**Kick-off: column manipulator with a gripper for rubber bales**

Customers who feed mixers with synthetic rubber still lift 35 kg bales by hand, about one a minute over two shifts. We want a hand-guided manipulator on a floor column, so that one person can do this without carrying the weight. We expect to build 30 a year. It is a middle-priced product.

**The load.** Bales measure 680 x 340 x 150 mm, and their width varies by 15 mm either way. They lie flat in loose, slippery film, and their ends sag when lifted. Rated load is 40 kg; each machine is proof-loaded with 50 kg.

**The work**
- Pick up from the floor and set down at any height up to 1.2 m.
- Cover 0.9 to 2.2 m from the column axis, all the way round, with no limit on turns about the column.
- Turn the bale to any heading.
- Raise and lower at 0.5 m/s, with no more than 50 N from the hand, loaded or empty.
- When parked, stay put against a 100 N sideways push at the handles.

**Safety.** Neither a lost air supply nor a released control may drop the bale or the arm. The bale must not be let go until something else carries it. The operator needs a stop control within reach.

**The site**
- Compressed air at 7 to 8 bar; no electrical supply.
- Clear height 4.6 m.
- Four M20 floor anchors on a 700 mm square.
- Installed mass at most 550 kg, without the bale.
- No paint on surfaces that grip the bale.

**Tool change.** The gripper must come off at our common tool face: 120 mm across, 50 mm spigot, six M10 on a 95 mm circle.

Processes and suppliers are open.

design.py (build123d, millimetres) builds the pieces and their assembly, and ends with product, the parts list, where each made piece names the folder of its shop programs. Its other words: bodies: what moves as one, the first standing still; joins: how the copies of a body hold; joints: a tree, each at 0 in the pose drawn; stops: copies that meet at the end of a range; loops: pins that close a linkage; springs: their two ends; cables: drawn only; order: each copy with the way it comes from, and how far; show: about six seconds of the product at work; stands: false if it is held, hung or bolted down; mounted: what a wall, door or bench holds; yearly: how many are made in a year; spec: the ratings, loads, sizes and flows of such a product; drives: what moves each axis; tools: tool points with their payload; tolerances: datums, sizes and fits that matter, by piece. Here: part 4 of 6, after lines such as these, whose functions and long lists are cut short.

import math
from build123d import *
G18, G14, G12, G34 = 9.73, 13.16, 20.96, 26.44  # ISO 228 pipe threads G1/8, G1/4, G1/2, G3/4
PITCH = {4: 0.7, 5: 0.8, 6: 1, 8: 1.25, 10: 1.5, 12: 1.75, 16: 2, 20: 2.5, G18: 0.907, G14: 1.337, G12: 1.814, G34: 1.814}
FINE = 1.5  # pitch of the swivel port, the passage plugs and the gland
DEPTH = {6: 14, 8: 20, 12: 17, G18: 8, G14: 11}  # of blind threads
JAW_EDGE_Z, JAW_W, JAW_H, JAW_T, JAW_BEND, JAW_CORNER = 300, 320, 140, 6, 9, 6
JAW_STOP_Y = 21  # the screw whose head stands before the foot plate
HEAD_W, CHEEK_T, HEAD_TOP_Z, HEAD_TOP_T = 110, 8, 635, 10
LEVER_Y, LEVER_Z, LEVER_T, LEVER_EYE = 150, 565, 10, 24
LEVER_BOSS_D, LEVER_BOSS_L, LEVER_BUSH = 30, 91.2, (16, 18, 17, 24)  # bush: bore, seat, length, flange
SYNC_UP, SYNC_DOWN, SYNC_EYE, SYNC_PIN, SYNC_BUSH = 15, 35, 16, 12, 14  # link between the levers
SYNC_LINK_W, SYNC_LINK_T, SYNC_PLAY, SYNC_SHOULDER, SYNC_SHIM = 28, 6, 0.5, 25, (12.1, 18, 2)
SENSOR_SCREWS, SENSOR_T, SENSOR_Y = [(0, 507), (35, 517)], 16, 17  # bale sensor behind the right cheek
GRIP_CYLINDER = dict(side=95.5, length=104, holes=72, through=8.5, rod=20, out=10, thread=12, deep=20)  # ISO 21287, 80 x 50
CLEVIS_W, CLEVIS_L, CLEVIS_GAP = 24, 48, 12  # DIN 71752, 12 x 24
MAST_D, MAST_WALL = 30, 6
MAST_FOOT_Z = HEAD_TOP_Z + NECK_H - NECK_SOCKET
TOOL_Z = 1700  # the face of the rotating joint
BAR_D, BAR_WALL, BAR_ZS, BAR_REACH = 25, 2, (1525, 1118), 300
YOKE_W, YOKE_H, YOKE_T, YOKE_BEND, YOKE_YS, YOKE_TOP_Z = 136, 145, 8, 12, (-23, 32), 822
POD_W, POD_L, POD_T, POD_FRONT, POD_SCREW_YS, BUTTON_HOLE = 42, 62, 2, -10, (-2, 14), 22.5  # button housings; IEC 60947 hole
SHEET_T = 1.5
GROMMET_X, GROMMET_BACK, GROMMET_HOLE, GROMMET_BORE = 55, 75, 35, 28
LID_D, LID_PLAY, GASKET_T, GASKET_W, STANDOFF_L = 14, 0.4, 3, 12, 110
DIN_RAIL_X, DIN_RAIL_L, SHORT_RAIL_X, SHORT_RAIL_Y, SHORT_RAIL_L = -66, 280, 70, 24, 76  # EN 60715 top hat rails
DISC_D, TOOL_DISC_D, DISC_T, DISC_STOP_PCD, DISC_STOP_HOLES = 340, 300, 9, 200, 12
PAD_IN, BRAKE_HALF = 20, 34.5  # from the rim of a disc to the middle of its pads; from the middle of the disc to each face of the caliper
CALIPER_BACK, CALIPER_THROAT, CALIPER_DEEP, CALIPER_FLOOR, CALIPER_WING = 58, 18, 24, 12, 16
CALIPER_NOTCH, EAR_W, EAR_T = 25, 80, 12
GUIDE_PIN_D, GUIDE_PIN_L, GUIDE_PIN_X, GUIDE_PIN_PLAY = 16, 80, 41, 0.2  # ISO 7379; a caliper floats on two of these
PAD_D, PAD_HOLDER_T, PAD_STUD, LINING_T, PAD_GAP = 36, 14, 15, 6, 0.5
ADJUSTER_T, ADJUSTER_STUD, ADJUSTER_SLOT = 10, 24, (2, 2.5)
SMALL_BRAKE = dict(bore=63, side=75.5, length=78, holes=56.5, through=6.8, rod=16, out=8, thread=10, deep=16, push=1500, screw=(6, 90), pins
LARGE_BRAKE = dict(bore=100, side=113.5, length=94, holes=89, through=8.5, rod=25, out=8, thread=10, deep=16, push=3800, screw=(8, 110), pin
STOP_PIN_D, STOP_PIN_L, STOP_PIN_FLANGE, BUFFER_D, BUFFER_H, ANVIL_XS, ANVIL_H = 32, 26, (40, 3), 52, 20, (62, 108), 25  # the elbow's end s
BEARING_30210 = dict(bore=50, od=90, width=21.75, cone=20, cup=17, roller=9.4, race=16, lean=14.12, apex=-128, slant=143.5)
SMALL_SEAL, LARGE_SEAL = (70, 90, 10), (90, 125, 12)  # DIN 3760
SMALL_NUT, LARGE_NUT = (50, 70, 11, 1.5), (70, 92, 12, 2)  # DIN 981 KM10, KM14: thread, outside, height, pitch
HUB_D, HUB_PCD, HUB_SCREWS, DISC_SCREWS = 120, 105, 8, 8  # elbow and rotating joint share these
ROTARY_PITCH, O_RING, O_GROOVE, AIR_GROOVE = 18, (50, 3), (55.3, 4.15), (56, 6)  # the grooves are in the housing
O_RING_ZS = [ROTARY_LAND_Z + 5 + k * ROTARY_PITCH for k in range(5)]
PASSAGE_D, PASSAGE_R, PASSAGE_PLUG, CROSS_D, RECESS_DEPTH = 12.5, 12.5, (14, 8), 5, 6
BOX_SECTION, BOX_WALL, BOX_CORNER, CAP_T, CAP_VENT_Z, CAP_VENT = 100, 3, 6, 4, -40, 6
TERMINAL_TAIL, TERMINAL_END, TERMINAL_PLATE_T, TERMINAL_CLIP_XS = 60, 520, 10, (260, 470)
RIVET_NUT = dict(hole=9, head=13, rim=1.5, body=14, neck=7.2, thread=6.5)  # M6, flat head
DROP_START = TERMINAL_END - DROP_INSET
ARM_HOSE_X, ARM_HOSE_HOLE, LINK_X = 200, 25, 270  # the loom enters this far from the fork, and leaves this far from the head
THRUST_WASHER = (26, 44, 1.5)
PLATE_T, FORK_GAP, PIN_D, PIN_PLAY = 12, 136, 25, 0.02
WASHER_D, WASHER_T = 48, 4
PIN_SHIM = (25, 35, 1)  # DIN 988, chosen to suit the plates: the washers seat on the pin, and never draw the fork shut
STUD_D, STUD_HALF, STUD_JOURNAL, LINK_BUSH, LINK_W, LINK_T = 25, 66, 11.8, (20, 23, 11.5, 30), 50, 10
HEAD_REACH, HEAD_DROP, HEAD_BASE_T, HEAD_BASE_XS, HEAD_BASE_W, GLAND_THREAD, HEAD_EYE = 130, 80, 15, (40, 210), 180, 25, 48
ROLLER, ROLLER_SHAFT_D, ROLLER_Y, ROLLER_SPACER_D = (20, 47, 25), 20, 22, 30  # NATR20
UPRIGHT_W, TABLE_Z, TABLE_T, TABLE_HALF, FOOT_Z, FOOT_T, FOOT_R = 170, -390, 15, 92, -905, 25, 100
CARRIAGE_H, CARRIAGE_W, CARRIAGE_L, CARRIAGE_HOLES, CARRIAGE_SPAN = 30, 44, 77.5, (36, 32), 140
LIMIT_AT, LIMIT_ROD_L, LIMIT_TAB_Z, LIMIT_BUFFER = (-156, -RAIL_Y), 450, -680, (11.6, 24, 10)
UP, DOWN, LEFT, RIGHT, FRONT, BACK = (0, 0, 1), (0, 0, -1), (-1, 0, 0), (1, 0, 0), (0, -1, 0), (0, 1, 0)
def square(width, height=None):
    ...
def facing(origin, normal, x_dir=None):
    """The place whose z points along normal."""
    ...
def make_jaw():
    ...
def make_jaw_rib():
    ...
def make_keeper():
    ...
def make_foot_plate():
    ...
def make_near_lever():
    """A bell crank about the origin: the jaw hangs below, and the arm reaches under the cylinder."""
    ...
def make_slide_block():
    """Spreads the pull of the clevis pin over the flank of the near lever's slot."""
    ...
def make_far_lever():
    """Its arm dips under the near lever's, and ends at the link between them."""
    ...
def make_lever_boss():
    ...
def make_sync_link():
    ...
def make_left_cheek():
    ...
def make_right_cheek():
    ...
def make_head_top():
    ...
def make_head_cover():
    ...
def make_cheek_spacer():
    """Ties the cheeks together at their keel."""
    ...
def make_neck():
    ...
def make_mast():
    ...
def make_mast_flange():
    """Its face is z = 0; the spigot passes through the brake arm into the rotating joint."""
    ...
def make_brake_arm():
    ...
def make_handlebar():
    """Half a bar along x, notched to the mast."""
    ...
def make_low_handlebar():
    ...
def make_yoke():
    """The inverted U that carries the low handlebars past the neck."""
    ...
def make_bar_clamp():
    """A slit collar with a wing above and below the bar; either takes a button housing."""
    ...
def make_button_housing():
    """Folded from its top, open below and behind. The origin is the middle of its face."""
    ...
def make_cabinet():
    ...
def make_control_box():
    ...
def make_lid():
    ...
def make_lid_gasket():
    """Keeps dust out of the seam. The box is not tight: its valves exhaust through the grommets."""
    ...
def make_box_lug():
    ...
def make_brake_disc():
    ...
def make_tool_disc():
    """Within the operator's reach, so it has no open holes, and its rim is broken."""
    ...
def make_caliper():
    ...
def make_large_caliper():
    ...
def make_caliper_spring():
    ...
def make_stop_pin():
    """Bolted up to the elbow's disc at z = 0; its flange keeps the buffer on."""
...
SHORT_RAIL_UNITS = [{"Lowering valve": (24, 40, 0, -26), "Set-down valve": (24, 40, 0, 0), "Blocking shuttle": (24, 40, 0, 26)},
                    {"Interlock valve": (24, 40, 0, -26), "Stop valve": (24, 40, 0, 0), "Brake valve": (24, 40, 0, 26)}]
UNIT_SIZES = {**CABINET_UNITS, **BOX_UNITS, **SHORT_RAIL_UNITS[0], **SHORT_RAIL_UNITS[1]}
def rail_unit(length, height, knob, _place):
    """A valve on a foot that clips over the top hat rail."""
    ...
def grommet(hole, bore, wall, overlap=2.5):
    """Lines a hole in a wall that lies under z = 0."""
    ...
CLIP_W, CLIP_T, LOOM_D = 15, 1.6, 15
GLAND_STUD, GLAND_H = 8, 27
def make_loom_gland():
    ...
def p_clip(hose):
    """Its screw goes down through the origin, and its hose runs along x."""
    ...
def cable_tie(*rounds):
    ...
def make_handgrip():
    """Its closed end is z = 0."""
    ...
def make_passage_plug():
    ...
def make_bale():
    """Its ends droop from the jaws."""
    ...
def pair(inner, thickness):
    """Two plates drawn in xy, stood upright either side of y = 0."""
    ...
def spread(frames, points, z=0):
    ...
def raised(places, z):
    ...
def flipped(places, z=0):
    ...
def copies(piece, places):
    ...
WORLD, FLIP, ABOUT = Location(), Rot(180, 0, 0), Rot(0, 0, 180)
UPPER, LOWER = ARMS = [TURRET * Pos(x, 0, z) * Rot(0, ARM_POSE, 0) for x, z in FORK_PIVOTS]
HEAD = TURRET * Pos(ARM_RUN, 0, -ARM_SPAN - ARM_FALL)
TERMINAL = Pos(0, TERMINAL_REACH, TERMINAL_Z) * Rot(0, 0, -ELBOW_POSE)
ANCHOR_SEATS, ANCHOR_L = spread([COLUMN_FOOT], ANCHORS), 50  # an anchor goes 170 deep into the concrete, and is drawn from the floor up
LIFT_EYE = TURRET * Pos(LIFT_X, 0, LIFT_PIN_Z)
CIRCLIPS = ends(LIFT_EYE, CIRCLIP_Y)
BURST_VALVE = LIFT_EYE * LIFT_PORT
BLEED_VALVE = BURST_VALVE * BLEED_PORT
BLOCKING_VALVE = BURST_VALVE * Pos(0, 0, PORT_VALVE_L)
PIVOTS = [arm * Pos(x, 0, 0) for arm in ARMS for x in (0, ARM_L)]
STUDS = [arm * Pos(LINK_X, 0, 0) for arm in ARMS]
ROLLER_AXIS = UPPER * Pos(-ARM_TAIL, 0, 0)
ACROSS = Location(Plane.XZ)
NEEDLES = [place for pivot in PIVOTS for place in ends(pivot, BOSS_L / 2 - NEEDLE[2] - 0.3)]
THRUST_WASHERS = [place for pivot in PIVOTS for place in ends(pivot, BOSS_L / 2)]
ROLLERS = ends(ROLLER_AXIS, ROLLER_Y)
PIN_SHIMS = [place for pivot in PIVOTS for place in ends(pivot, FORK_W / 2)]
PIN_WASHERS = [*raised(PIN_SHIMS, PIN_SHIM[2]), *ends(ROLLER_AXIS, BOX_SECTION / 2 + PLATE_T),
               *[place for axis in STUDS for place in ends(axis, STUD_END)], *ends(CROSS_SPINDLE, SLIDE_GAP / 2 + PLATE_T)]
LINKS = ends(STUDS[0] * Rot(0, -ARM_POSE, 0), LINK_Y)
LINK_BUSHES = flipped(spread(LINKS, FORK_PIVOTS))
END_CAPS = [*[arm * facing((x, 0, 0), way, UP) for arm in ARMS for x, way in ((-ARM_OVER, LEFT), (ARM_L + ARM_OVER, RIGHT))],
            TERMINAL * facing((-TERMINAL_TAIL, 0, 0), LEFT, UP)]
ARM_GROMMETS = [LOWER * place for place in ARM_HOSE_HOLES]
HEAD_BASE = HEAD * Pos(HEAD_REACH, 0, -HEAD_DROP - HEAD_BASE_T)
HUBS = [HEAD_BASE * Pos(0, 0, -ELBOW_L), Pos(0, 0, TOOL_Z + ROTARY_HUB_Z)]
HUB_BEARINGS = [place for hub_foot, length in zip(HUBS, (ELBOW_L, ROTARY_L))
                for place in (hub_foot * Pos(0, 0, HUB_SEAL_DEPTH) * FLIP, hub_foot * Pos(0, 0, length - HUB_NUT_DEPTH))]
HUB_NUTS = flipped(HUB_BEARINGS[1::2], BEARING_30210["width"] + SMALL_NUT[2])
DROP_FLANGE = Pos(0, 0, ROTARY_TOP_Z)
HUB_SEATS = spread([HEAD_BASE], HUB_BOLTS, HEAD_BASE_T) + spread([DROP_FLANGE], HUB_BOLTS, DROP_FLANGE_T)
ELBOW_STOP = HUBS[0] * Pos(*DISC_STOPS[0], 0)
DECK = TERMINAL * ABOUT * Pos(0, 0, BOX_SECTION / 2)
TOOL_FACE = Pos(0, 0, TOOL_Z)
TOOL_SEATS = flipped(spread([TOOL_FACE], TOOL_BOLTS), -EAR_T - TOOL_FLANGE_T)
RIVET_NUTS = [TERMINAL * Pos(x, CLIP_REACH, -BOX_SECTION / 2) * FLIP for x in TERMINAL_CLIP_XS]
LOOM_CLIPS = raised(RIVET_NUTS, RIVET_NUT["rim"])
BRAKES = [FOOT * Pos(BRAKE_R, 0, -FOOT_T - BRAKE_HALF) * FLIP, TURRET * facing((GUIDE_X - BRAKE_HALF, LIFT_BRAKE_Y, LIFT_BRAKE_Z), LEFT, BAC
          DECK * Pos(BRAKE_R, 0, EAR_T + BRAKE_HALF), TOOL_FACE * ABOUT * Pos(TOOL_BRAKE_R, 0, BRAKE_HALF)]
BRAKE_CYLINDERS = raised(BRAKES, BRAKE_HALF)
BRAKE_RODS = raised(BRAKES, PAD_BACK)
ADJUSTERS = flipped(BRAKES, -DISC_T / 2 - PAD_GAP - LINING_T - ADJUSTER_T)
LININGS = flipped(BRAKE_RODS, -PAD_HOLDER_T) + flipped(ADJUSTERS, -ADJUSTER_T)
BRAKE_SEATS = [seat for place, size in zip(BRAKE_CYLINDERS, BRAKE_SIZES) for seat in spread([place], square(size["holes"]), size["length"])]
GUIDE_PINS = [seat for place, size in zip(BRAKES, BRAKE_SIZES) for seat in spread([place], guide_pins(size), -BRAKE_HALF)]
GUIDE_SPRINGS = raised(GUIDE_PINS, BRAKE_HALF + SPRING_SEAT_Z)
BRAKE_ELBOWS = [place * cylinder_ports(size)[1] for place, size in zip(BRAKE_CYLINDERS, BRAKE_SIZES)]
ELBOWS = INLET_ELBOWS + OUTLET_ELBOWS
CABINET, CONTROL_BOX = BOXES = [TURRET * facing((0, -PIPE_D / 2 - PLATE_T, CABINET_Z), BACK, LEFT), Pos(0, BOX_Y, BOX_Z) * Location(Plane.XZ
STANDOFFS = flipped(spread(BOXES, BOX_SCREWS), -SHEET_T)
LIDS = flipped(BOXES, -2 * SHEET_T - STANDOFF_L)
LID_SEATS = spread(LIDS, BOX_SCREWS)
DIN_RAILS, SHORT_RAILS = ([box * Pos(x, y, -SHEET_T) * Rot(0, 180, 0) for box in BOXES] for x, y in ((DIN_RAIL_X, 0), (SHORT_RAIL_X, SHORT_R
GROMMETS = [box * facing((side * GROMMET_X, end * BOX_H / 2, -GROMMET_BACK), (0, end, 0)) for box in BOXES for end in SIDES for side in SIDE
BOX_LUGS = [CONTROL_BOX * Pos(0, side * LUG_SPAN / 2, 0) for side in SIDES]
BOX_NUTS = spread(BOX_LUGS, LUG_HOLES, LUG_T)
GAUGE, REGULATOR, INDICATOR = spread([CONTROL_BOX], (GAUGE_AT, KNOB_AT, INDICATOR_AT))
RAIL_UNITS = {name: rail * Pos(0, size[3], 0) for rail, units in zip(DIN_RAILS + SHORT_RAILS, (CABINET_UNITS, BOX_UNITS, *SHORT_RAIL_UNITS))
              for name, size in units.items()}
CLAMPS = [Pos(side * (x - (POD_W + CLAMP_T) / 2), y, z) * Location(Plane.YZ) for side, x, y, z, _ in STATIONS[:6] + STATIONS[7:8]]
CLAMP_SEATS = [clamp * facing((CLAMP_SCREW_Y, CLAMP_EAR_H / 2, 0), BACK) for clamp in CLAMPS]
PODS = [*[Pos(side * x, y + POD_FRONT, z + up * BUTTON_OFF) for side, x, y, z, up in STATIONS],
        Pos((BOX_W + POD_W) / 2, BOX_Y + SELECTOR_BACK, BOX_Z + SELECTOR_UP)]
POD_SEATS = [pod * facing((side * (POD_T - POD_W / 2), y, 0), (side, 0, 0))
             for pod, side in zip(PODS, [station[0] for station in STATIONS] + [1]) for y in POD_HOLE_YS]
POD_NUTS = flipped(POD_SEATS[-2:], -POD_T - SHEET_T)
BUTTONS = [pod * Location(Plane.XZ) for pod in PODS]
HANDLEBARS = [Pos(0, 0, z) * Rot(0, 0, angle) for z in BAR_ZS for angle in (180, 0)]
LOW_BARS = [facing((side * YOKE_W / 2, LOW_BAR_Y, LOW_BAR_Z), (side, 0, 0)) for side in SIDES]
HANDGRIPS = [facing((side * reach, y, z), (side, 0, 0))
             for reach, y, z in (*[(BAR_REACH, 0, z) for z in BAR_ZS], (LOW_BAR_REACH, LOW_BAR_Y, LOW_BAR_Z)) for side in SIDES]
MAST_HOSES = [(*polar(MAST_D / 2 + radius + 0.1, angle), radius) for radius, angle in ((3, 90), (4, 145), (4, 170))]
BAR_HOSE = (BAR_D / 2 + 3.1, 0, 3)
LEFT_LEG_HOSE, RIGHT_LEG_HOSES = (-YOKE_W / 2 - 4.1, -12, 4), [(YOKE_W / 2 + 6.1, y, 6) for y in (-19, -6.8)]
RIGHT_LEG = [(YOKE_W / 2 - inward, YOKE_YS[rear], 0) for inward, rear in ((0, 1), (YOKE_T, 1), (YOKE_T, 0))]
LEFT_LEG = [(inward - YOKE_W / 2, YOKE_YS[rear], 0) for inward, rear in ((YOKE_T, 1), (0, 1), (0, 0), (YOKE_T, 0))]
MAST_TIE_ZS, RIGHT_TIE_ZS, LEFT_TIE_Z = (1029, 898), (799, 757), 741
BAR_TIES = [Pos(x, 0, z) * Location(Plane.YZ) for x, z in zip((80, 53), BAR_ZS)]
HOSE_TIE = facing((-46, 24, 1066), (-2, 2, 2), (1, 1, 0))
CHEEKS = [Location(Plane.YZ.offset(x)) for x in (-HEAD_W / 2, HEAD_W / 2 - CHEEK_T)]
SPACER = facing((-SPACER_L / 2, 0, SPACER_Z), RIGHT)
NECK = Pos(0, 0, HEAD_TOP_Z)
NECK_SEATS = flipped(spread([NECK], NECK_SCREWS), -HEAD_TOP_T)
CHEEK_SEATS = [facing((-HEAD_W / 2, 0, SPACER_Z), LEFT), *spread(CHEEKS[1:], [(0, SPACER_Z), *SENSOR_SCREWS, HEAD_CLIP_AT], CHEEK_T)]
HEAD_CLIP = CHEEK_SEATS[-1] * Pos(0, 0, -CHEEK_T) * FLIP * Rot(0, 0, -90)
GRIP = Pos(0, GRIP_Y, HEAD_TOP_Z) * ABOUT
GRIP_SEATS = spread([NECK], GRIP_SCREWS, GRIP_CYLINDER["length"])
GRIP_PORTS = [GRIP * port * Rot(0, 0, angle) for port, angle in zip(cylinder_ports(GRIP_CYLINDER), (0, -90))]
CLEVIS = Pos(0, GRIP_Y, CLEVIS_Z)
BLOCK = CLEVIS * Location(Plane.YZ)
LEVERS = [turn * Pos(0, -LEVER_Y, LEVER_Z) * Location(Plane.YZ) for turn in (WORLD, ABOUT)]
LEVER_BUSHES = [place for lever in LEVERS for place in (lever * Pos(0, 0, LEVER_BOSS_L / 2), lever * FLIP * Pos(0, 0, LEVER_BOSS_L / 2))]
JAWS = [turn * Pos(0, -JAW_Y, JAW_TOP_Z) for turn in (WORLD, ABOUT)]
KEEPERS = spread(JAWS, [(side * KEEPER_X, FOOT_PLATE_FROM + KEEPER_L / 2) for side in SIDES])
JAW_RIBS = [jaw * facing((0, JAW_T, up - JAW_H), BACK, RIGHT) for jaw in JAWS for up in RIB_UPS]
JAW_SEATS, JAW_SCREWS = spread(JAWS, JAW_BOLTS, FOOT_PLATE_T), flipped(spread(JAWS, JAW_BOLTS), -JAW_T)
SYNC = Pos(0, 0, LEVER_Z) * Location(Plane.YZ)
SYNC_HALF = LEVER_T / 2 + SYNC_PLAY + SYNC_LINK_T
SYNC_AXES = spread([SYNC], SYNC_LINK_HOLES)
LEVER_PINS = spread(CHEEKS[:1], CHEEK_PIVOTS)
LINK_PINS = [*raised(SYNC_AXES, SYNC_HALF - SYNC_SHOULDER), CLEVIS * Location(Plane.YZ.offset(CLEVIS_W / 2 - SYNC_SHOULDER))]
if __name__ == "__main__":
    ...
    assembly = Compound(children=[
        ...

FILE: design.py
        *copies(make_circlip(), CIRCLIPS),  # Circlip
        BURST_VALVE * make_burst_valve(),  # Hose-burst valve-1
        BLEED_VALVE * make_bleed_valve(),  # Bleed valve-1
        BLOCKING_VALVE * make_blocking_valve(),  # Blocking valve-1
        LIFT_EYE * LIFT_VENT * make_silencer(),  # Lift silencer-1

        UPPER * make_upper_arm(),  # Upper arm-1
        LOWER * make_lower_arm(),  # Lower arm-1
        *copies(grommet(ARM_HOSE_HOLE, LOOM_D + 1, BOX_WALL, overlap=1.5), ARM_GROMMETS),  # Arm grommet
        *copies(make_end_cap(), END_CAPS),  # End cap
        *copies(make_tail_plate(), [UPPER * side for side in pair(BOX_SECTION / 2, PLATE_T)]),  # Tail plate
        *copies(make_pivot_boss(), [pivot * ACROSS for pivot in PIVOTS]),  # Pivot boss
        *copies(make_needle_cup(), NEEDLES),  # Needle bearing cup
        *copies(make_needle_cage(), NEEDLES),  # Needle bearing needles
        *copies(ring(*THRUST_WASHER), THRUST_WASHERS),  # Thrust washer
        *copies(make_pivot_pin(), [pivot * ACROSS for pivot in PIVOTS]),  # Pivot pin
        ROLLER_AXIS * ACROSS * make_roller_shaft(),  # Roller shaft-1
        ROLLER_AXIS * ACROSS * make_roller_spacer(),  # Roller spacer-1
        *copies(make_roller_hub(), ROLLERS),  # Roller inner ring
        *copies(make_roller_tyre(), ROLLERS),  # Roller outer ring
        *copies(ring(ROLLER[0], 28, 3), raised(ROLLERS, ROLLER[2])),  # Roller shim
        *copies(make_link_stud(), [axis * ACROSS for axis in STUDS]),  # Link stud
        *copies(make_link(), LINKS),  # Link
        *copies(flanged_bush(*LINK_BUSH), LINK_BUSHES),  # Link bush
        *copies(ring(*PIN_SHIM), PIN_SHIMS),  # Pin shim
        *copies(make_pin_washer(), PIN_WASHERS),  # Pin washer
        *copies(hex_bolt(12, 16), raised(PIN_WASHERS, WASHER_T)),  # Pin bolt, thread lock
        *copies(make_head_plate(), [HEAD * side for side in pair(FORK_GAP / 2, PLATE_T)]),  # Head plate
        HEAD_BASE * make_head_base(),  # Head base-1
        HEAD_BASE * Pos(0, 0, HEAD_BASE_T) * make_loom_gland(),  # Loom gland-1

        HUBS[0] * make_elbow_housing(),  # Elbow housing-1
        HUBS[1] * make_rotary_housing(),  # Rotary housing-1
        *copies(cap_screw(8, 30), HUB_SEATS),  # Hub screw
        *copies(bearing_cup(BEARING_30210), HUB_BEARINGS),  # Hub bearing outer ring
        *copies(bearing_cone(BEARING_30210), HUB_BEARINGS),  # Hub bearing inner ring
        *copies(shaft_seal(*SMALL_SEAL), HUBS),  # Hub seal
        *copies(bearing_nut(*SMALL_NUT), HUB_NUTS),  # Hub nut
        HUBS[0] * Pos(0, 0, -DISC_T) * make_brake_disc(),  # Brake disc-1
        HUBS[1] * Pos(0, 0, -DISC_T) * make_tool_disc(),  # Tool disc-1
        ELBOW_STOP * Pos(0, 0, -DISC_T) * make_stop_pin(),  # Stop pin-1
        ELBOW_STOP * Pos(0, 0, STOP_PIN_FLANGE[1] - STOP_PIN_L - DISC_T) * ring(STOP_PIN_D - 0.4, BUFFER_D, BUFFER_H),  # Elbow stop buffer-1
        ELBOW_STOP * ring(*WASHER[16]),  # Stop washer-1
        ELBOW_STOP * Pos(0, 0, WASHER[16][2]) * hex_bolt(16, 35),  # Stop screw-1
        TERMINAL * make_elbow_spindle(),  # Elbow spindle-1
        TERMINAL * make_terminal_box(),  # Terminal box-1
        DECK * make_tail_deck(),  # Tail deck-1
        DECK * Pos(0, 0, EAR_T) * make_stop_anvil(),  # Stop anvil-1
        TERMINAL * facing((TERMINAL_END, 0, 0), RIGHT, UP) * make_tube_plate(),  # Tube plate-1
        TERMINAL * Pos(DROP_START, 0, 0) * make_drop_tube(),  # Drop tube-1
        DROP_FLANGE * make_drop_flange(),  # Drop flange-1
        *copies(make_rivet_nut(), RIVET_NUTS),  # Rivet nut
        *copies(p_clip(LOOM_D), LOOM_CLIPS),  # Loom clip
        *copies(button_screw(6, 20), raised(LOOM_CLIPS, CLIP_T)),  # Loom clip screw
        TOOL_FACE * make_rotary_shaft(),  # Rotary shaft-1
        *copies(o_ring(*O_RING), [Pos(0, 0, TOOL_Z + z) for z in O_RING_ZS]),  # O-ring
        *copies(make_passage_plug(), [TOOL_FACE * passage for passage in PASSAGES]),  # Passage plug
        *copies(push_in_elbow(SMALL_ELBOW), ELBOWS),  # Push-in elbow

        *copies(make_large_caliper(), BRAKES[:2]),  # Large caliper
        *copies(make_caliper(), BRAKES[2:]),  # Caliper
        *copies(shoulder_screw(GUIDE_PIN_D, GUIDE_PIN_L), GUIDE_PINS),  # Caliper pin
        *copies(make_caliper_spring(), GUIDE_SPRINGS),  # Caliper spring
        *copies(brake_cylinder(LARGE_BRAKE), BRAKE_CYLINDERS[:2]),  # Large brake cylinder
        *copies(brake_cylinder(SMALL_BRAKE), BRAKE_CYLINDERS[2:]),  # Brake cylinder
        *copies(compact_rod(LARGE_BRAKE), BRAKE_RODS[:2]),  # Large brake piston rod
        *copies(compact_rod(SMALL_BRAKE), BRAKE_RODS[2:]),  # Brake piston rod
        *copies(cap_screw(*LARGE_BRAKE["screw"]), BRAKE_SEATS[:8]),  # Large brake cylinder screw

        *copies(cap_screw(*SMALL_BRAKE["screw"]), BRAKE_SEATS[8:]),  # Brake cylinder screw
        *copies(push_in_elbow(SMALL_ELBOW), BRAKE_ELBOWS),  # Quick exhaust elbow
        *copies(make_pad_holder(), BRAKE_RODS),  # Pad holder
        *copies(make_pad_adjuster(), ADJUSTERS),  # Pad adjuster
        *copies(make_brake_lining(), LININGS),  # Brake lining
        *copies(nut(10, THIN_NUT_H), flipped(BRAKES, -BRAKE_HALF)),  # Pad lock nut

        CABINET * make_cabinet(),  # Cabinet-1
        CONTROL_BOX * make_control_box(),  # Control box-1
        *copies(make_standoff(), STANDOFFS),  # Standoff
        *copies(make_lid(), LIDS),  # Lid
        *copies(make_lid_gasket(), raised(LIDS, -SHEET_T - GASKET_T)),  # Lid gasket
        *copies(button_screw(6, 12), LID_SEATS),  # Lid screw
        *copies(grommet(GROMMET_HOLE, GROMMET_BORE, SHEET_T), GROMMETS),  # Grommet
        *copies(din_rail(DIN_RAIL_L), DIN_RAILS),  # Top hat rail
        *copies(din_rail(SHORT_RAIL_L), SHORT_RAILS),  # Short top hat rail
        RAIL_UNITS["Empty regulator"] * rail_unit(*UNIT_SIZES["Empty regulator"]),  # Empty regulator-1
        RAIL_UNITS["Load regulator"] * rail_unit(*UNIT_SIZES["Load regulator"]),  # Load regulator-1
        RAIL_UNITS["Shuttle valve"] * rail_unit(*UNIT_SIZES["Shuttle valve"]),  # Shuttle valve-1
        RAIL_UNITS["Relay valve"] * rail_unit(*UNIT_SIZES["Relay valve"]),  # Relay valve-1
        RAIL_UNITS["Supply manifold"] * rail_unit(*UNIT_SIZES["Supply manifold"]),  # Supply manifold-1
        RAIL_UNITS["Lowering valve"] * rail_unit(*UNIT_SIZES["Lowering valve"]),  # Lowering valve-1
        RAIL_UNITS["Set-down valve"] * rail_unit(*UNIT_SIZES["Set-down valve"]),  # Set-down valve-1
        RAIL_UNITS["Blocking shuttle"] * rail_unit(*UNIT_SIZES["Blocking shuttle"]),  # Blocking shuttle-1
        RAIL_UNITS["Tool manifold"] * rail_unit(*UNIT_SIZES["Tool manifold"]),  # Tool manifold-1
        RAIL_UNITS["Or valve"] * rail_unit(*UNIT_SIZES["Or valve"]),  # Or valve-1
        RAIL_UNITS["Two-hand block"] * rail_unit(*UNIT_SIZES["Two-hand block"]),  # Two-hand block-1
        RAIL_UNITS["Flip-flop valve"] * rail_unit(*UNIT_SIZES["Flip-flop valve"]),  # Flip-flop valve-1
        RAIL_UNITS["Release timer"] * rail_unit(*UNIT_SIZES["Release timer"]),  # Release timer-1
        RAIL_UNITS["Grip valve"] * rail_unit(*UNIT_SIZES["Grip valve"]),  # Grip valve-1
        RAIL_UNITS["Threshold valve"] * rail_unit(*UNIT_SIZES["Threshold valve"]),  # Threshold valve-1
        RAIL_UNITS["Interlock valve"] * rail_unit(*UNIT_SIZES["Interlock valve"]),  # Interlock valve-1
        RAIL_UNITS["Stop valve"] * rail_unit(*UNIT_SIZES["Stop valve"]),  # Stop valve-1
        RAIL_UNITS["Brake valve"] * rail_unit(*UNIT_SIZES["Brake valve"]),  # Brake valve-1
        GAUGE * make_gauge_case(),  # Gauge case-1
        GAUGE * Pos(0, 0, GAUGE_FACE) * make_gauge_dial(),  # Gauge dial-1
        GAUGE * Pos(0, 0, GAUGE_FACE + 1) * Rot(0, 0, 60) * make_gauge_pointer(),  # Gauge pointer-1
        GAUGE * Pos(0, 0, -SHEET_T) * FLIP * make_gauge_connector(),  # Gauge connector-1
        REGULATOR * make_grip_regulator(),  # Grip regulator-1
        REGULATOR * nut(REGULATOR_THREAD, PANEL_NUT_H, 32),  # Regulator nut-1
        REGULATOR * Pos(0, 0, REGULATOR_NECK) * make_regulator_knob(),  # Regulator knob-1
        INDICATOR * make_indicator(),  # Grip indicator-1
        INDICATOR * Pos(0, 0, -SHEET_T) * FLIP * nut(INDICATOR_THREAD, 3, 15),  # Indicator nut-1

        TOOL_FACE * ABOUT * Pos(0, 0, -EAR_T) * make_brake_arm(),  # Brake arm-1
        TOOL_FACE * Pos(0, 0, -EAR_T) * make_mast_flange(),  # Mast flange-1
        *copies(cap_screw(10, 45), TOOL_SEATS),  # Tool screw
        Pos(0, 0, MAST_FOOT_Z) * make_mast(),  # Mast-1
        *copies(make_handlebar(), HANDLEBARS),  # Handlebar
        Pos(0, 0, YOKE_TOP_Z) * make_yoke(),  # Yoke-1
        *copies(make_low_handlebar(), LOW_BARS),  # Low handlebar
        *copies(make_handgrip(), HANDGRIPS),  # Handgrip
        *copies(make_box_lug(), BOX_LUGS),  # Box lug
        *copies(nut(6), BOX_NUTS + raised([HEAD_CLIP], CLIP_T)),  # Nut
        *copies(make_bar_clamp(), CLAMPS),  # Bar clamp
        *copies(cap_screw(5, 20), CLAMP_SEATS),  # Clamp screw
        *copies(make_button_housing(), PODS),  # Button housing
        *copies(button_screw(4, 10), POD_SEATS),  # Housing screw
        *copies(nut(4), POD_NUTS),  # Housing nut
        *copies(make_bezel(), BUTTONS),  # Button bezel
        *copies(make_button_valve(), raised(BUTTONS, -POD_T)),  # Button valve
        *copies(make_button_cap(), BUTTONS[:6]),  # Red button
        BUTTONS[6] * make_button_cap(),  # Black button-1
        *copies(make_mushroom_cap(), BUTTONS[7:9]),  # Stop button
        BUTTONS[9] * make_selector_knob(),  # Brake selector-1
        *copies(cable_tie(*MAST_HOSES, (0, 0, MAST_D / 2)), [Pos(0, 0, z) for z in MAST_TIE_ZS]),  # Mast tie
        *copies(cable_tie(BAR_HOSE, (0, 0, BAR_D / 2)), BAR_TIES),  # Bar tie
        *copies(cable_tie(*RIGHT_LEG, *RIGHT_LEG_HOSES), [Pos(0, 0, z) for z in RIGHT_TIE_ZS]),  # Right yoke tie
        Pos(0, 0, LEFT_TIE_Z) * cable_tie(*LEFT_LEG[:2], LEFT_LEG_HOSE, *LEFT_LEG[2:]),  # Left yoke tie-1
        HOSE_TIE * cable_tie((4, 0, 4), (-4, 0, 4)),  # Hose tie-1

        NECK * make_neck(),  # Neck-1
        *copies(cap_screw(8, 25), NECK_SEATS),  # Neck screw
        NECK * Pos(0, 0, -HEAD_TOP_T) * make_head_top(),  # Head top-1
        CHEEKS[0] * make_left_cheek(),  # Left cheek-1
        CHEEKS[1] * make_right_cheek(),  # Right cheek-1
        SPACER * make_cheek_spacer(),  # Cheek spacer-1
        *copies(hex_bolt(6, 16), CHEEK_SEATS),  # Cheek bolt
        make_head_cover(),  # Head cover-1
        CHEEKS[1] * make_sensor_valve(),  # Bale sensor valve-1
        Pos(HEAD_W / 2 - CHEEK_T - SENSOR_T / 2, SENSOR_Y, BALE_TOP_Z) * make_sensor_plunger(),  # Bale sensor plunger-1
        HEAD_CLIP * p_clip(SUPPLY_HOSE),  # Sensor hose clip-1
        GRIP * compact_barrel(GRIP_CYLINDER),  # Grip cylinder-1
        GRIP * make_grip_cylinder_cap(),  # Grip cylinder cap-1
        CLEVIS * Pos(0, 0, CLEVIS_L) * compact_rod(GRIP_CYLINDER),  # Grip piston rod-1
        *copies(ring(*WASHER[8]), GRIP_SEATS),  # Grip cylinder washer
        *copies(cap_screw(8, 120), raised(GRIP_SEATS, WASHER[8][2])),  # Grip cylinder screw
        GRIP_PORTS[0] * push_in_elbow(GRIP_ELBOW),  # Grip elbow-1
        GRIP_PORTS[1] * make_piloted_check_valve(),  # Piloted check valve-1
        CLEVIS * make_clevis(),  # Clevis-1
        BLOCK * make_slide_block(),  # Slide block-1
        LEVERS[0] * make_near_lever(),  # Near lever-1
        LEVERS[1] * make_far_lever(),  # Far lever-1
        *copies(make_lever_boss(), raised(LEVERS, -LEVER_BOSS_L / 2)),  # Lever boss
        *copies(flanged_bush(*LEVER_BUSH), LEVER_BUSHES),  # Lever bush
        *copies(ring(SYNC_PIN, SYNC_BUSH, LEVER_T), raised(SYNC_AXES, -LEVER_T / 2)),  # Sync bush
        *copies(make_sync_link(), [SYNC * Pos(0, 0, z) for z in (-SYNC_HALF, SYNC_HALF - SYNC_LINK_T)]),  # Sync link
        *copies(shoulder_screw(LEVER_BUSH[0], HEAD_W), LEVER_PINS),  # Lever pin
        *copies(shoulder_screw(SYNC_PIN, SYNC_SHOULDER), LINK_PINS),  # Link pin
        *copies(ring(*WASHER[12]), flipped(LEVER_PINS)),  # Washer
        *copies(ring(*SYNC_SHIM), flipped(SYNC_AXES, -SYNC_HALF)),  # Link shim
        *copies(lock_nut(12), flipped(LEVER_PINS, -WASHER[12][2])),  # Lever pin nut
        *copies(lock_nut(10), flipped(LINK_PINS)),  # Link pin nut
        *copies(make_foot_plate(), JAWS),  # Foot plate
        *copies(make_jaw(), JAWS),  # Jaw
        *copies(make_keeper(), KEEPERS),  # Keeper
        *copies(make_jaw_rib(), JAW_RIBS),  # Jaw rib
        *copies(button_screw(5, JAW_T), spread(JAWS, [(0, JAW_STOP_Y)])),  # Jaw stop screw
        *copies(countersunk_screw(8, 30), JAW_SCREWS),  # Foot bolt
        *copies(ring(*WASHER[8]), JAW_SEATS),  # Foot washer
        *copies(lock_nut(8), raised(JAW_SEATS, WASHER[8][2])),  # Foot nut
        make_bale(),  # Rubber bale-1
    ])


# ================================================================ the product
def xyz(frame, point=(0, 0, 0)):
    return [round(value, 3) for value in (frame * Pos(point)).position]


def heading(frame, way=UP):
    return [round(value, 5) for value in ((frame * Pos(way)).position - frame.position).normalized()]


def some(name, *numbers):
    return [f"{name}-{number}" for number in numbers]


def span(name, first, last):
    return some(name, *range(first, last + 1))


def ones(*names):
    return [f"{name}-1" for name in names]


def thread(male, diameter, start, end, pitch=None, frame=WORLD):
    """A thread along the z of a frame, in its piece."""
    return {"male": male, "d": diameter, "pitch": pitch or PITCH[diameter], "from": xyz(frame, (0, 0, start)), "to": xyz(frame, (0, 0, end))}


def unit(name, grams, material="steel", finish="zinc steel", threads=()):
    return {"bought": name, "grams": grams, "material": material, "finish": finish, **({"threads": list(threads)} if threads else {})}


def made(material, finish, *names):
    return {name: {"folder": name.lower().replace(" ", "_"), "material": material, "finish": finish} for name in names}


def elbow_unit(name, grams, size):
    return unit(name, grams, "nickel-plated brass", "nickel", [thread(True, size["thread"], 0, -size["stud"])])


STAINLESS, STEEL, PAINT = "stainless steel 304", "structural steel S355", "light grey paint"
MADE = {
    **made(STAINLESS, "stainless steel", "Jaw", "Keeper", "Left cheek", "Right cheek", "Head top", "Head cover", "Cheek spacer", "Sync link", "Neck",
           "Mast", "Mast flange", "Brake arm", "Handlebar", "Low handlebar", "Yoke", "Bar clamp", "Button housing", "Box lug", "Control box",
           "Cabinet", "Lid", "Brake disc", "Slew disc", "Tool disc", "Jaw rib"),
    **made(STEEL, "blackened steel", "Near lever", "Far lever", "Lever boss", "Foot plate"),
    **made(STEEL, PAINT, "Base plate", "Column", "Gusset", "Column flange", "Pipe lug", "Slew housing", "Slew flange", "Slew spindle", "Fork foot",
           "Reservoir post", "Port boss", "Fork table", "Upright", "Guide plate", "Cylinder lug", "Upper arm", "Lower arm", "End cap", "Tail plate",
           "Pivot boss", "Link stud", "Link", "Head plate", "Head base", "Elbow housing", "Elbow spindle", "Terminal box", "Tail deck", "Tube plate",
           "Drop tube", "Drop flange", "Stop anvil"),
    **made(STEEL, "zinc steel", "Slide plate", "Slide back", "Limit tab", "Pin washer", "Roller spacer", "Pad holder", "Pad adjuster", "Stop pin"),
    **made("alloy steel 42CrMo4", "blackened steel", "Cross spindle"),
    **made("alloy steel 42CrMo4", "chrome", "Rotary shaft"),
    **made("alloy steel 42CrMo4", "ground steel", "Roller shaft"),
    **made("steel C45", "ground steel", "Pivot pin", "Track strip"),
    **made("phosphor bronze", "bronze", "Slide block"),
    **made("aluminium 6061-T6", "aluminium", "Caliper", "Large caliper", "Rotary housing"),
    **made("spring steel", "zinc steel", "Caliper spring"),
    **made("rubber EPDM", "black rubber", "Lid gasket"),
    **made("ABS", "#1f4e9c plastic", "Fork cover"),
}
MADE["Caliper"]["threads"] = MADE["Large caliper"]["threads"] = [thread(False, 10, -BRAKE_HALF, CALIPER_FLOOR - BRAKE_HALF)]
MADE["Fork foot"]["threads"] = [thread(False, 12, 0, FOOT_T, frame=Pos(LIMIT_AT))]
MADE["Pad holder"]["threads"] = [thread(True, 10, PAD_RELIEF[1], PAD_STUD)]
MADE["Pad adjuster"]["threads"] = [thread(True, 10, PAD_RELIEF[1], ADJUSTER_STUD)]

PIN_BOLT = "Pin bolt, thread lock"
STANDARD = {
    "Anchor washer": "ISO7089 M20", "Anchor nut": "ISO4032 M20", "Filter screw": "ISO4762 M6x16", "Flange washer": "ISO7089 M16",
    "Flange bolt": "ISO4017 M16x45", "Disc screw": "ISO7380 M6x20", "Cover screw": "ISO7380 M5x12", "Rail screw": "ISO4762 M5x20",
    "Carriage screw": "ISO4762 M5x16", "Carriage washer": "ISO7089 M5", "Limit rod": f"ROD M12x{LIMIT_ROD_L}", "Limit nut": "ISO4032 M12",
    "Track screw": "ISO7380 M6x20", "Piston rod screw": "ISO4762 M20x60", PIN_BOLT: "ISO4017 M12x16", "Hub screw": "ISO4762 M8x30",
    "Stop screw": "ISO4017 M16x35", "Stop washer": "ISO7089 M16", "Loom clip screw": "ISO7380 M6x20", "O-ring": "ORING 50x3",
    "Guide top screw": "ISO4762 M8x25", "Guide foot screw": "ISO4762 M8x40", "Limit washer": "ISO7089 M12", "Jaw stop screw": "ISO7380 M5x6",
    "Large brake cylinder screw": "ISO4762 M8x110", "Brake cylinder screw": "ISO4762 M6x90", "Pad lock nut": "ISO4035 M10",
    "Lid screw": "ISO7380 M6x12", "Tool screw": "ISO4762 M10x45", "Nut": "ISO4032 M6", "Clamp screw": "ISO4762 M5x20",
    "Housing screw": "ISO7380 M4x10", "Housing nut": "ISO4032 M4", "Neck screw": "ISO4762 M8x25", "Cheek bolt": "ISO4017 M6x16",
    "Grip cylinder screw": "ISO4762 M8x120", "Grip cylinder washer": "ISO7089 M8", "Washer": "ISO7089 M12", "Lever pin nut": "ISO7040 M12",
    "Link pin nut": "ISO7040 M10", "Foot bolt": "ISO10642 M8x30", "Foot washer": "ISO7089 M8", "Foot nut": "ISO7040 M8",
}

BEARING_STEEL, BRASS, NYLON = ("bearing steel 100Cr6", "ground steel"), ("nickel-plated brass", "nickel"), ("nylon", "white plastic")
BUSH, RUBBER, ALLOY = ("steel, lined with bronze and PTFE", "bronze"), ("rubber NBR", "black rubber"), ("aluminium", "aluminium")
SLEW_BEARING, HUB_BEARING = "taper roller bearing 30214, 70 x 125 x 26.25", "taper roller bearing 30210, 50 x 90 x 21.75"
NEEDLE_BEARING = "needle roller bearing HK2520-2RS, drawn cup, sealed and greased, 25 x 32 x 20"
TRACK_ROLLER = "track roller bearing NATR20-PP, sealed and greased, 20 x 47 x 25"
PROFILE_RAIL, SWIVEL = "profile rail and carriage 20, standard, 500 long, 17.8 kN", "single-passage air swivel M16 x 1.5, 12 mm tube"
LIFT_UNIT = "ISO 15552 low-friction air cylinder 160 x 300, ports G3/4, rear eye, inside thread M20, pulls 11310 N at 6 bar"
GRIP_UNIT = "ISO 21287 double-acting air cylinder 80 x 50, rod tapped M12"
BRAKE_UNIT = "spring-applied air cylinder {bore} x 10, pushes {push} N without air, draws back from 5.5 bar, rod tapped M10"
GAUGE_UNIT, SENSOR_UNIT = "back-entry pressure gauge 40, 0 to 10 bar, G1/8, chrome bezel", "plunger-operated 3/2 air valve"
UNITS = {
    "Anchor": unit("bonded floor anchor M20, as far as it stands out of the floor", 120, threads=[thread(True, 20, 0, -ANCHOR_L)]),
    "Filter regulator": unit("filter-regulator G1/2, 40 micron, with 50 mm gauge and bracket", 900, *ALLOY,
                             [thread(False, G12, 0, -14, frame=port) for port in FILTER_PORTS]),
    "Inlet fitting": unit("straight push-in fitting G1/2, 12 mm tube", 45, *BRASS, [thread(True, G12, 0, -10)]),
    "Check valve": unit("check valve G1/2, male to female", 120, *BRASS,
                        [thread(True, G12, 0, -10), thread(False, G12, PORT_VALVE_L, PORT_VALVE_L - 14)]),
    "Exhaust valve": unit("lockable sleeve shut-off and exhaust valve G1/2, 12 mm tube", 150, *BRASS, [thread(True, G12, 0, -10)]),
    "Grease nipple": unit("grease nipple M6, DIN 71412 A, straight", 3.1, threads=[thread(True, 6, 0, -NIPPLE_STUD)]),
    "Grease ring": unit("Nilos ring 30214 AV", 40),
    "Slew bearing outer ring": unit(SLEW_BEARING, 412, *BEARING_STEEL),
    "Slew bearing inner ring": unit(SLEW_BEARING, 838, *BEARING_STEEL),
    "Slew seal": unit("rotary shaft seal 90 x 125 x 12, type A, nbr", 130, *RUBBER),
    "Slew nut": unit("self-locking bearing nut KM14, M70 x 2", 250, threads=[thread(False, LARGE_NUT[0], 0, LARGE_NUT[2], LARGE_NUT[3])]),
    "Swivel stem": unit(SWIVEL, 50, *BRASS, [thread(True, 16, 0, 2 - SWIVEL_THREAD, FINE)]),
    "Swivel body": unit(SWIVEL, 140, *BRASS),
    "Reservoir elbow": elbow_unit("elbow connector G1/4 for 10 mm air tube", 35, TANK_ELBOW),
    "Reservoir gauge": unit("glycerine-filled gauge 63, stainless case, 0 to 16 bar, stem G1/4 at its back", 200,
                            "stainless steel", "stainless steel", [thread(True, G14, 0, -8)]),
    "Safety valve": unit("sealed safety valve G1/4, opens at 10 bar", 50, "brass", "brass", [thread(True, G14, 0, -8)]),
    "Limit buffer": unit("polyurethane buffer ring 95 Shore A for a 12 mm rod, 24 x 10", 4, "polyurethane rubber", "black rubber"),
    "Drain valve": unit("drain valve G1/4", 35, *BRASS, [thread(True, G14, 0, -8)]),
    "Rail": unit(PROFILE_RAIL, 1105, *BEARING_STEEL),
    "Carriage": unit(PROFILE_RAIL, 300, *BEARING_STEEL,
                     [thread(False, 5, CARRIAGE_H, CARRIAGE_H - CARRIAGE_THREAD, frame=Pos(x, y)) for x, y in square(*CARRIAGE_HOLES)]),
    "Lift cylinder": unit(LIFT_UNIT, 15500, *ALLOY, [thread(False, G34, 0, -LIFT_PORT_THREAD, frame=port) for port in LIFT_PORTS]),
    "Lift silencer": unit("sintered bronze silencer G3/4", 100, "brass", "bronze", [thread(True, G34, 0, -LIFT_ELBOW["stud"])]),
    "Lift piston rod": unit(LIFT_UNIT, 6500, "chromed steel", "chrome", [thread(False, 20, 0, LIFT_ROD_THREAD)]),
    "Cylinder pin": unit("pivot pin 30 for ISO 15552 cylinder 160", 700),
    "Circlip": {**unit("circlip DIN 471 for a 30 mm pin", 3, "spring steel", "blackened steel"), "flexible": True},
    "Hose-burst valve": unit("hose-burst valve G3/4, shuts above 900 normal litres a minute, side port G1/8", 160, *ALLOY,
                             [thread(True, G34, 0, -LIFT_ELBOW["stud"]), thread(False, G34, PORT_VALVE_L, PORT_VALVE_L - LIFT_PORT_THREAD),
                              thread(False, G18, 0, -DEPTH[G18], frame=BLEED_PORT)]),
    "Bleed valve": unit("bleed valve G1/8, 2 mm bore, opened with a 4 mm hexagon key", 15, *BRASS, [thread(True, G18, 0, -SMALL_ELBOW["stud"])]),
    "Blocking valve": elbow_unit("normally closed piloted blocking valve G3/4, 2.5 mm tap, clamped tail for 13 x 19 hose", 380, LIFT_ELBOW),
    "Pin shim": unit("shim ring 25 x 35 x 1, steel, DIN 988", 3.7, finish="bright steel"),
    "Loom gland": unit("brass cable gland M25 x 1.5, cable 10 to 17 mm, IP68", 73, *BRASS, [thread(True, GLAND_THREAD, 0, -GLAND_STUD, FINE)]),
    "Needle bearing cup": unit(NEEDLE_BEARING, 18.15, "case-hardened sheet steel", "bright steel"),
    "Needle bearing needles": unit(NEEDLE_BEARING, 14.85, *BEARING_STEEL),
    "Thrust washer": unit("composite thrust washer 26 x 44 x 1.5", 11, *BUSH),
    "Roller inner ring": unit(TRACK_ROLLER, 90, *BEARING_STEEL),
    "Roller outer ring": unit(TRACK_ROLLER, 155, *BEARING_STEEL),
    "Roller shim": unit("supporting ring DIN 988, 20 x 28 x 3", 7),
    "Link bush": unit("flanged composite bush 20 x 23 x 11.5, flange 30", 11, *BUSH),
    "Hub bearing outer ring": unit(HUB_BEARING, 178, *BEARING_STEEL),
    "Hub bearing inner ring": unit(HUB_BEARING, 362, *BEARING_STEEL),
    "Hub seal": unit("rotary shaft seal 70 x 90 x 10, type A, nbr", 55, *RUBBER),
    "Hub nut": unit("self-locking bearing nut KM10, M50 x 1.5", 140, threads=[thread(False, SMALL_NUT[0], 0, SMALL_NUT[2], SMALL_NUT[3])]),
    "Elbow stop buffer": unit("polyurethane buffer ring 90 Shore A for a 32 mm pin, 52 x 20", 32, "polyurethane rubber", "black rubber"),
    "Rivet nut": unit("blind rivet nut M6, flat head, sheet 0.5-3, steel", 4.28,
                      threads=[thread(False, 6, RIVET_NUT["thread"] - RIVET_NUT["body"], -RIVET_NUT["body"])]),
    "Loom clip": unit("hose clip 15 mm for one M6 screw", 12),
    "Passage plug": unit("headless sealing plug M14 x 1.5", 8, threads=[thread(True, PASSAGE_PLUG[0], 0, -PASSAGE_PLUG[1], FINE)]),
    "Push-in elbow": elbow_unit("push-in elbow R1/8 with thread sealant, 6 mm tube, swivelling, 10 bar", 14, SMALL_ELBOW),
    "Quick exhaust elbow": elbow_unit("push-in elbow R1/8 with quick exhaust valve, 6 mm tube, swivelling, 10 bar", 20, SMALL_ELBOW),
    **{name: unit(BRAKE_UNIT.format(**size), grams, *ALLOY, [thread(False, G18, 0, -DEPTH[G18], frame=cylinder_ports(size)[1])])
       for name, size, grams in (("Brake cylinder", SMALL_BRAKE, 950), ("Large brake cylinder", LARGE_BRAKE, 2700))},
    **{name: unit(BRAKE_UNIT.format(**size), grams, "stainless steel", "stainless steel", [thread(False, size["thread"], 0, size["deep"])])
       for name, size, grams in (("Brake piston rod", SMALL_BRAKE, 100), ("Large brake piston rod", LARGE_BRAKE, 320))},
    "Brake lining": unit("moulded brake lining 36 x 6, friction 0.4", 12, "resin-bonded friction material", "#4a3b2c plastic"),
    "Caliper pin": unit(f"shoulder screw {GUIDE_PIN_D} x {GUIDE_PIN_L}, M12, ISO 7379, 12.9", 171, "alloy steel 12.9", "blackened steel",
                        [thread(True, 12, -SHOULDER_NECK, -SHOULDER_HEAD[GUIDE_PIN_D][4])]),
    "Standoff": unit(f"male-female hexagon standoff M6 x {STANDOFF_L} + {STANDOFF_STUD}, stainless", 75, "stainless steel", "stainless steel",
                     [thread(True, 6, 0, -STANDOFF_STUD), thread(False, 6, STANDOFF_L, STANDOFF_L - STANDOFF_THREAD)]),
    **{name: {**unit(f"rubber grommet {size} mm wall", 5, *RUBBER), "flexible": True}
       for name, size in (("Grommet", "35 x 28, 1.5"), ("Column grommet", "25 x 14, 7"), ("Arm grommet", "25 x 16, 3"))},
    **{name: unit(f"top hat rail EN 60715 35 x 7.5, stainless, {length} long", grams, "stainless steel", "stainless steel")
       for name, length, grams in (("Top hat rail", DIN_RAIL_L, 100), ("Short top hat rail", SHORT_RAIL_L, 27))},
    "Empty regulator": unit("precision air regulator G1/4, 0 to 6 bar, rail clip", 300, *ALLOY),
    "Load regulator": unit("precision air regulator G1/4, 0 to 8 bar, with pilot valve, rail clip", 330, *ALLOY),
    "Shuttle valve": unit("shuttle valve G1/8, rail clip", 80, *ALLOY),
    "Relay valve": unit("piloted relay valve G1/2, with silencer and clamped tail for 13 x 19 hose, rail clip", 600, *ALLOY),
    "Supply manifold": unit("air manifold, push-in ports 2 x 10 mm and 3 x 6 mm, rail clip", 150, *ALLOY),
    "Lowering valve": unit("normally closed piloted 2/2 air valve with a 1.5 mm nozzle, rail clip", 90, *ALLOY),
    "Set-down valve": unit("differential pressure 3/2 air valve, open under 0.3 bar, rail clip", 110, *ALLOY),
    "Blocking shuttle": unit("air OR valve, 4 mm tube, rail clip", 60, *ALLOY),
    "Interlock valve": unit("air AND valve, 4 mm tube, rail clip", 60, *ALLOY),
    "Stop valve": unit("normally closed piloted 3/2 air valve G1/8, vents its outlet, rail clip", 110, *ALLOY),
    "Brake valve": unit("normally open piloted 3/2 air valve G1/8, rail clip", 110, *ALLOY),
    "Tool manifold": unit("air manifold, push-in ports 8, 6 and 3 x 4 mm, rail clip", 90, *ALLOY),
    "Or valve": unit("bank of six air OR valves on a base with supply ports, 4 mm tube, rail clip", 190, *ALLOY),
    "Flip-flop valve": unit("pneumatic flip-flop, changes over at each pulse, 4 mm tube, rail clip", 110, *ALLOY),
    "Two-hand block": unit("pneumatic two-hand control block, rail clip", 250, *ALLOY),
    "Release timer": unit("pneumatic timer 0 to 5 s, rail clip", 100, *ALLOY),
    "Grip valve": unit("bistable 5/2 air valve G1/4 with flow controls, rail clip", 230, *ALLOY),
    "Threshold valve": unit("pressure threshold valve, rail clip", 90, *ALLOY),
    "Gauge case": unit(GAUGE_UNIT, 60, "stainless steel", "stainless steel", [thread(True, G18, -SHEET_T, -GAUGE_STEM)]),
    "Gauge dial": unit(GAUGE_UNIT, 3, "aluminium", "white paint"),
    "Gauge pointer": unit(GAUGE_UNIT, 0.15, "aluminium", "black paint"),
    "Gauge connector": unit("female push-in fitting G1/8, 4 mm tube", 15, *BRASS, [thread(False, G18, 0, GAUGE_STEM)]),
    "Grip regulator": unit("non-relieving panel air regulator, 0 to 8 bar, neck M24 x 1.5", 180, *ALLOY,
                           [thread(True, REGULATOR_THREAD, 0, REGULATOR_NECK, FINE)]),
    "Regulator nut": unit("panel nut M24 x 1.5", 15, *BRASS, [thread(False, REGULATOR_THREAD, 0, PANEL_NUT_H, FINE)]),
    "Regulator knob": unit("push-on regulator knob 30", 12, "ABS", "black plastic"),
    "Grip indicator": unit("pneumatic pressure indicator M12 x 1", 12, "nickel-plated brass", "white plastic",
                           [thread(True, INDICATOR_THREAD, 0, -INDICATOR_L, 1)]),
    "Indicator nut": unit("panel nut M12 x 1", 2, *BRASS, [thread(False, INDICATOR_THREAD, 0, 3, 1)]),
    "Handgrip": unit("rubber handle grip for 25 mm tube, 124 long", 50, "rubber", "black rubber"),
    "Button bezel": unit("22 mm operator bezel, bright metal", 20, "aluminium", "aluminium",
                         [thread(True, BUTTON_THREAD, 0, -BUTTON_THREAD_L, FINE)]),
    "Button valve": unit("3/2 air valve for a 22 mm operator, 4 mm tube", 45, "acetal", "grey plastic",
                         [thread(False, BUTTON_THREAD, 0, -BUTTON_THREAD_L, FINE)]),
    "Red button": unit("button cap for a 22 mm operator, red", 3, "PA6", "#e0202c plastic"),
    "Black button": unit("button cap for a 22 mm operator, black", 3, "PA6", "black plastic"),
    "Stop button": unit("latching 40 mm mushroom stop head for a 22 mm operator, red", 12, "PA6", "#e0202c plastic"),
    "Brake selector": unit("two-position selector head for a 22 mm operator", 6, "PA6", "light grey plastic"),
    **{name: {**unit("nylon hose tie, 4.8 wide, tail cut off", 1, *NYLON), "flexible": True}
       for name in ("Mast tie", "Bar tie", "Right yoke tie", "Left yoke tie", "Hose tie")},
    "Bale sensor valve": unit(SENSOR_UNIT, 70, *ALLOY, [thread(False, 6, 0, -SENSOR_T, frame=Pos(x, y)) for x, y in SENSOR_SCREWS]),
    "Bale sensor plunger": unit(SENSOR_UNIT, 45, "stainless steel", "stainless steel"),
    "Sensor hose clip": unit("hose clip 12 mm for one M6 screw", 11),
    "Grip cylinder": unit(GRIP_UNIT, 1260, "aluminium", "#27408b paint",
                          [thread(False, G18, 0, -DEPTH[G18], frame=cylinder_ports(GRIP_CYLINDER)[1])]),
    "Grip cylinder cap": unit(GRIP_UNIT, 246, "aluminium", "dark grey paint",
                              [thread(False, G18, 0, -DEPTH[G18], frame=cylinder_ports(GRIP_CYLINDER)[0])]),
    "Grip piston rod": unit(GRIP_UNIT, 226, "stainless steel", "stainless steel", [thread(False, 12, 0, GRIP_CYLINDER["deep"])]),
    "Grip elbow": elbow_unit("push-in elbow G1/8, 8 mm tube, with a 4 mm branch, swivelling, 10 bar", 22, GRIP_ELBOW),
    "Piloted check valve": elbow_unit("piloted check valve G1/8, 8 mm tube", 40, GRIP_ELBOW),
    "Clevis": unit("clevis 12 x 24 with male thread M12", 150, threads=[thread(True, 12, CLEVIS_L, CLEVIS_L + CLEVIS_STUD)]),
    "Lever bush": unit("flanged composite bush 16 x 18 x 17, flange 24", 8, *BUSH),
    "Link shim": unit("shim ring DIN 988, 12 x 18 x 2, stainless", 2, "stainless steel", "stainless steel"),
    "Sync bush": unit("wrapped composite bush 12 x 14 x 10", 3, *BUSH),
    **{name: unit(f"shoulder screw {size} x {length}, M{SHOULDER_HEAD[size][3]}, ISO 7379, stainless", grams, "stainless steel", "stainless steel",
                  [thread(True, SHOULDER_HEAD[size][3], -SHOULDER_NECK, -SHOULDER_HEAD[size][4])])
       for name, size, length, grams in (("Lever pin", LEVER_BUSH[0], HEAD_W, 220), ("Link pin", SYNC_PIN, SYNC_SHOULDER, 45))},
    "Rubber bale": {**unit("bale of synthetic rubber in film, 35 kg", 35000, "rubber", "#c8903c plastic"), "prop": True},
}


def sized(name, number, each=1):
    """The copies of a piece in brake 1 to 4: the slew and the lift have the large ones."""
    name, number = (f"Large {name.lower()}", number) if number <= 2 else (name, number - 2)
    return span(name, each * (number - 1) + 1, each * number)


def caliper_parts(number):
    """What floats in one of the four brakes."""
    return [*sized("Caliper", number), *sized("Brake cylinder", number), *sized("Brake cylinder screw", number, 4), f"Brake lining-{number + 4}",
            *[f"{name}-{number}" for name in ("Pad adjuster", "Pad lock nut", "Quick exhaust elbow")]]


def brake_parts(number):
    """What stands still in it."""
    return [copy for name in ("Caliper pin", "Caliper spring") for copy in span(name, 2 * number - 1, 2 * number)]


def box_parts(number):
    fours = [copy for name in ("Standoff", "Lid screw", "Grommet") for copy in span(name, 4 * number - 3, 4 * number)]
    return [*fours, *some("Lid", number), *some("Lid gasket", number), *some("Top hat rail", number), *some("Short top hat rail", number),
            *ones(*SHORT_RAIL_UNITS[number - 1])]


def shims(*numbers):
    return some("Pin shim", *[number for number in numbers if number <= len(PIN_SHIMS)])

def pin_ends(*numbers):
    return shims(*numbers) + some("Pin washer", *numbers) + some(PIN_BOLT, *numbers)


def arm_parts(number):
    fours = [copy for name in ("Needle bearing cup", "Thrust washer") for copy in span(name, 4 * number - 3, 4 * number)]
    twos = [copy for name in ("End cap", "Pivot boss") for copy in span(name, 2 * number - 1, 2 * number)]
    return [*fours, *twos, *some("Link stud", number), *pin_ends(2 * number + 9, 2 * number + 10)]


def disc_screws(number):
    """Of the slew (0), the elbow (1) or the rotating joint (2)."""
    return span("Disc screw", DISC_SCREWS * number + 1, DISC_SCREWS * (number + 1))


def hub_parts(number):
    return [*span("Hub screw", 8 * number - 7, 8 * number), *span("Hub bearing outer ring", 2 * number - 1, 2 * number), *some("Hub seal", number),
            DISCS[number], *disc_screws(number)]


def jaw_parts(number):
    fours = [copy for name in ("Foot bolt", "Foot washer", "Foot nut") for copy in span(name, 4 * number - 3, 4 * number)]
    twos = [copy for name in ("Lever bush", "Keeper", "Jaw rib") for copy in span(name, 2 * number - 1, 2 * number)]
    return [*fours, *twos, *[f"{name}-{number}" for name in ("Jaw", "Jaw stop screw", "Foot plate", "Lever boss", "Sync bush")]]


DISCS = ones("Slew disc", "Brake disc", "Tool disc")
RAIL_SCREW_COPIES = span("Rail screw", 1, len(RAIL_SCREWS))
BRAKE_NAMES, BRAKE_BODIES = ("slew", "lift", "elbow", "tool"), ("fork", "fork", "terminal arm", "tool")
BRAKE_EARS, BRAKE_BLADES = ones("Fork foot", "Guide plate", "Tail deck", "Brake arm"), [DISCS[0], "Slide back-1", *DISCS[1:]]
BUTTON_HEADS = span("Red button", 1, 6) + ["Black button-1", *span("Stop button", 1, 2), "Brake selector-1"]
TIES = [*span("Mast tie", 1, 2), *span("Bar tie", 1, 2), *span("Right yoke tie", 1, 2), *ones("Left yoke tie", "Hose tie")]
TOOL_COUNTS = {"Passage plug": 4, "Tool screw": 6, "Handlebar": 4, "Low handlebar": 2, "Handgrip": 6, "Box lug": 2, "Nut": 5,
               "Bar clamp": 7, "Clamp screw": 7, "Button housing": 10, "Housing screw": 20, "Housing nut": 2, "Button bezel": 10, "Button valve": 10,
               "Neck screw": 4, "Cheek bolt": 5, "Grip cylinder screw": 4, "Grip cylinder washer": 4, "Lever pin": 2, "Washer": 2, "Lever pin nut": 2}
BODIES = {
    "column": ones("Base plate", "Column"),
    "fork": [*ones("Slew spindle", "Slew nut", "Grease ring", "Swivel stem", "Fork foot", "Reservoir post", "Fork table", "Guide plate",
                   "Reservoir elbow", "Reservoir gauge", "Safety valve", "Drain valve", "Limit rod", "Lift cylinder", "Cylinder pin",
                   "Hose-burst valve", "Bleed valve", "Blocking valve", "Lift silencer", "Cabinet", *CABINET_UNITS),
             *[copy for name in ("Slew bearing inner ring", "Upright", "Cylinder lug", "Fork cover", "Rail", "Circlip", "Guide top screw",
                                 "Guide foot screw", "Limit washer", "Limit buffer") for copy in span(name, 1, 2)],
             *span("Port boss", 1, 3), *span("Pipe lug", 2, 3), *span("Cover screw", 1, 8), *RAIL_SCREW_COPIES, *span("Limit nut", 1, 5),
             *some("Pivot pin", 1, 3),
             *some("Needle bearing needles", 1, 2, 5, 6), *pin_ends(1, 2, 5, 6), *brake_parts(1), *brake_parts(2), *box_parts(1)],
    "slide": [*ones("Slide back", "Limit tab", "Cross spindle", "Lift piston rod", "Piston rod screw"), *span("Slide plate", 1, 2),
              *span("Carriage", 1, 4), *span("Carriage screw", 1, 16), *span("Carriage washer", 1, 16), *span("Track strip", 1, 4),
              *span("Track screw", 1, 8), *pin_ends(15, 16)],
    "upper arm": [*ones("Upper arm", "Roller shaft", "Roller spacer"), *arm_parts(1), *pin_ends(9, 10),
                  *[copy for name in ("Tail plate", "Roller inner ring", "Roller shim") for copy in span(name, 1, 2)]],
    "left roller": some("Roller outer ring", 1),
    "right roller": some("Roller outer ring", 2),
    "lower arm": ["Lower arm-1", *span("Arm grommet", 1, 2), *arm_parts(2)],
    "left link": ["Link-1", *span("Link bush", 1, 2)],
    "right link": ["Link-2", *span("Link bush", 3, 4)],
    "head": [*ones("Head base", "Loom gland", "Elbow housing", "Elbow stop buffer", "Stop pin", "Stop screw", "Stop washer"), "Grease nipple-2",
             *span("Head plate", 1, 2), *some("Pivot pin", 2, 4), *some("Needle bearing needles", 3, 4, 7, 8), *pin_ends(3, 4, 7, 8), *hub_parts(1)],
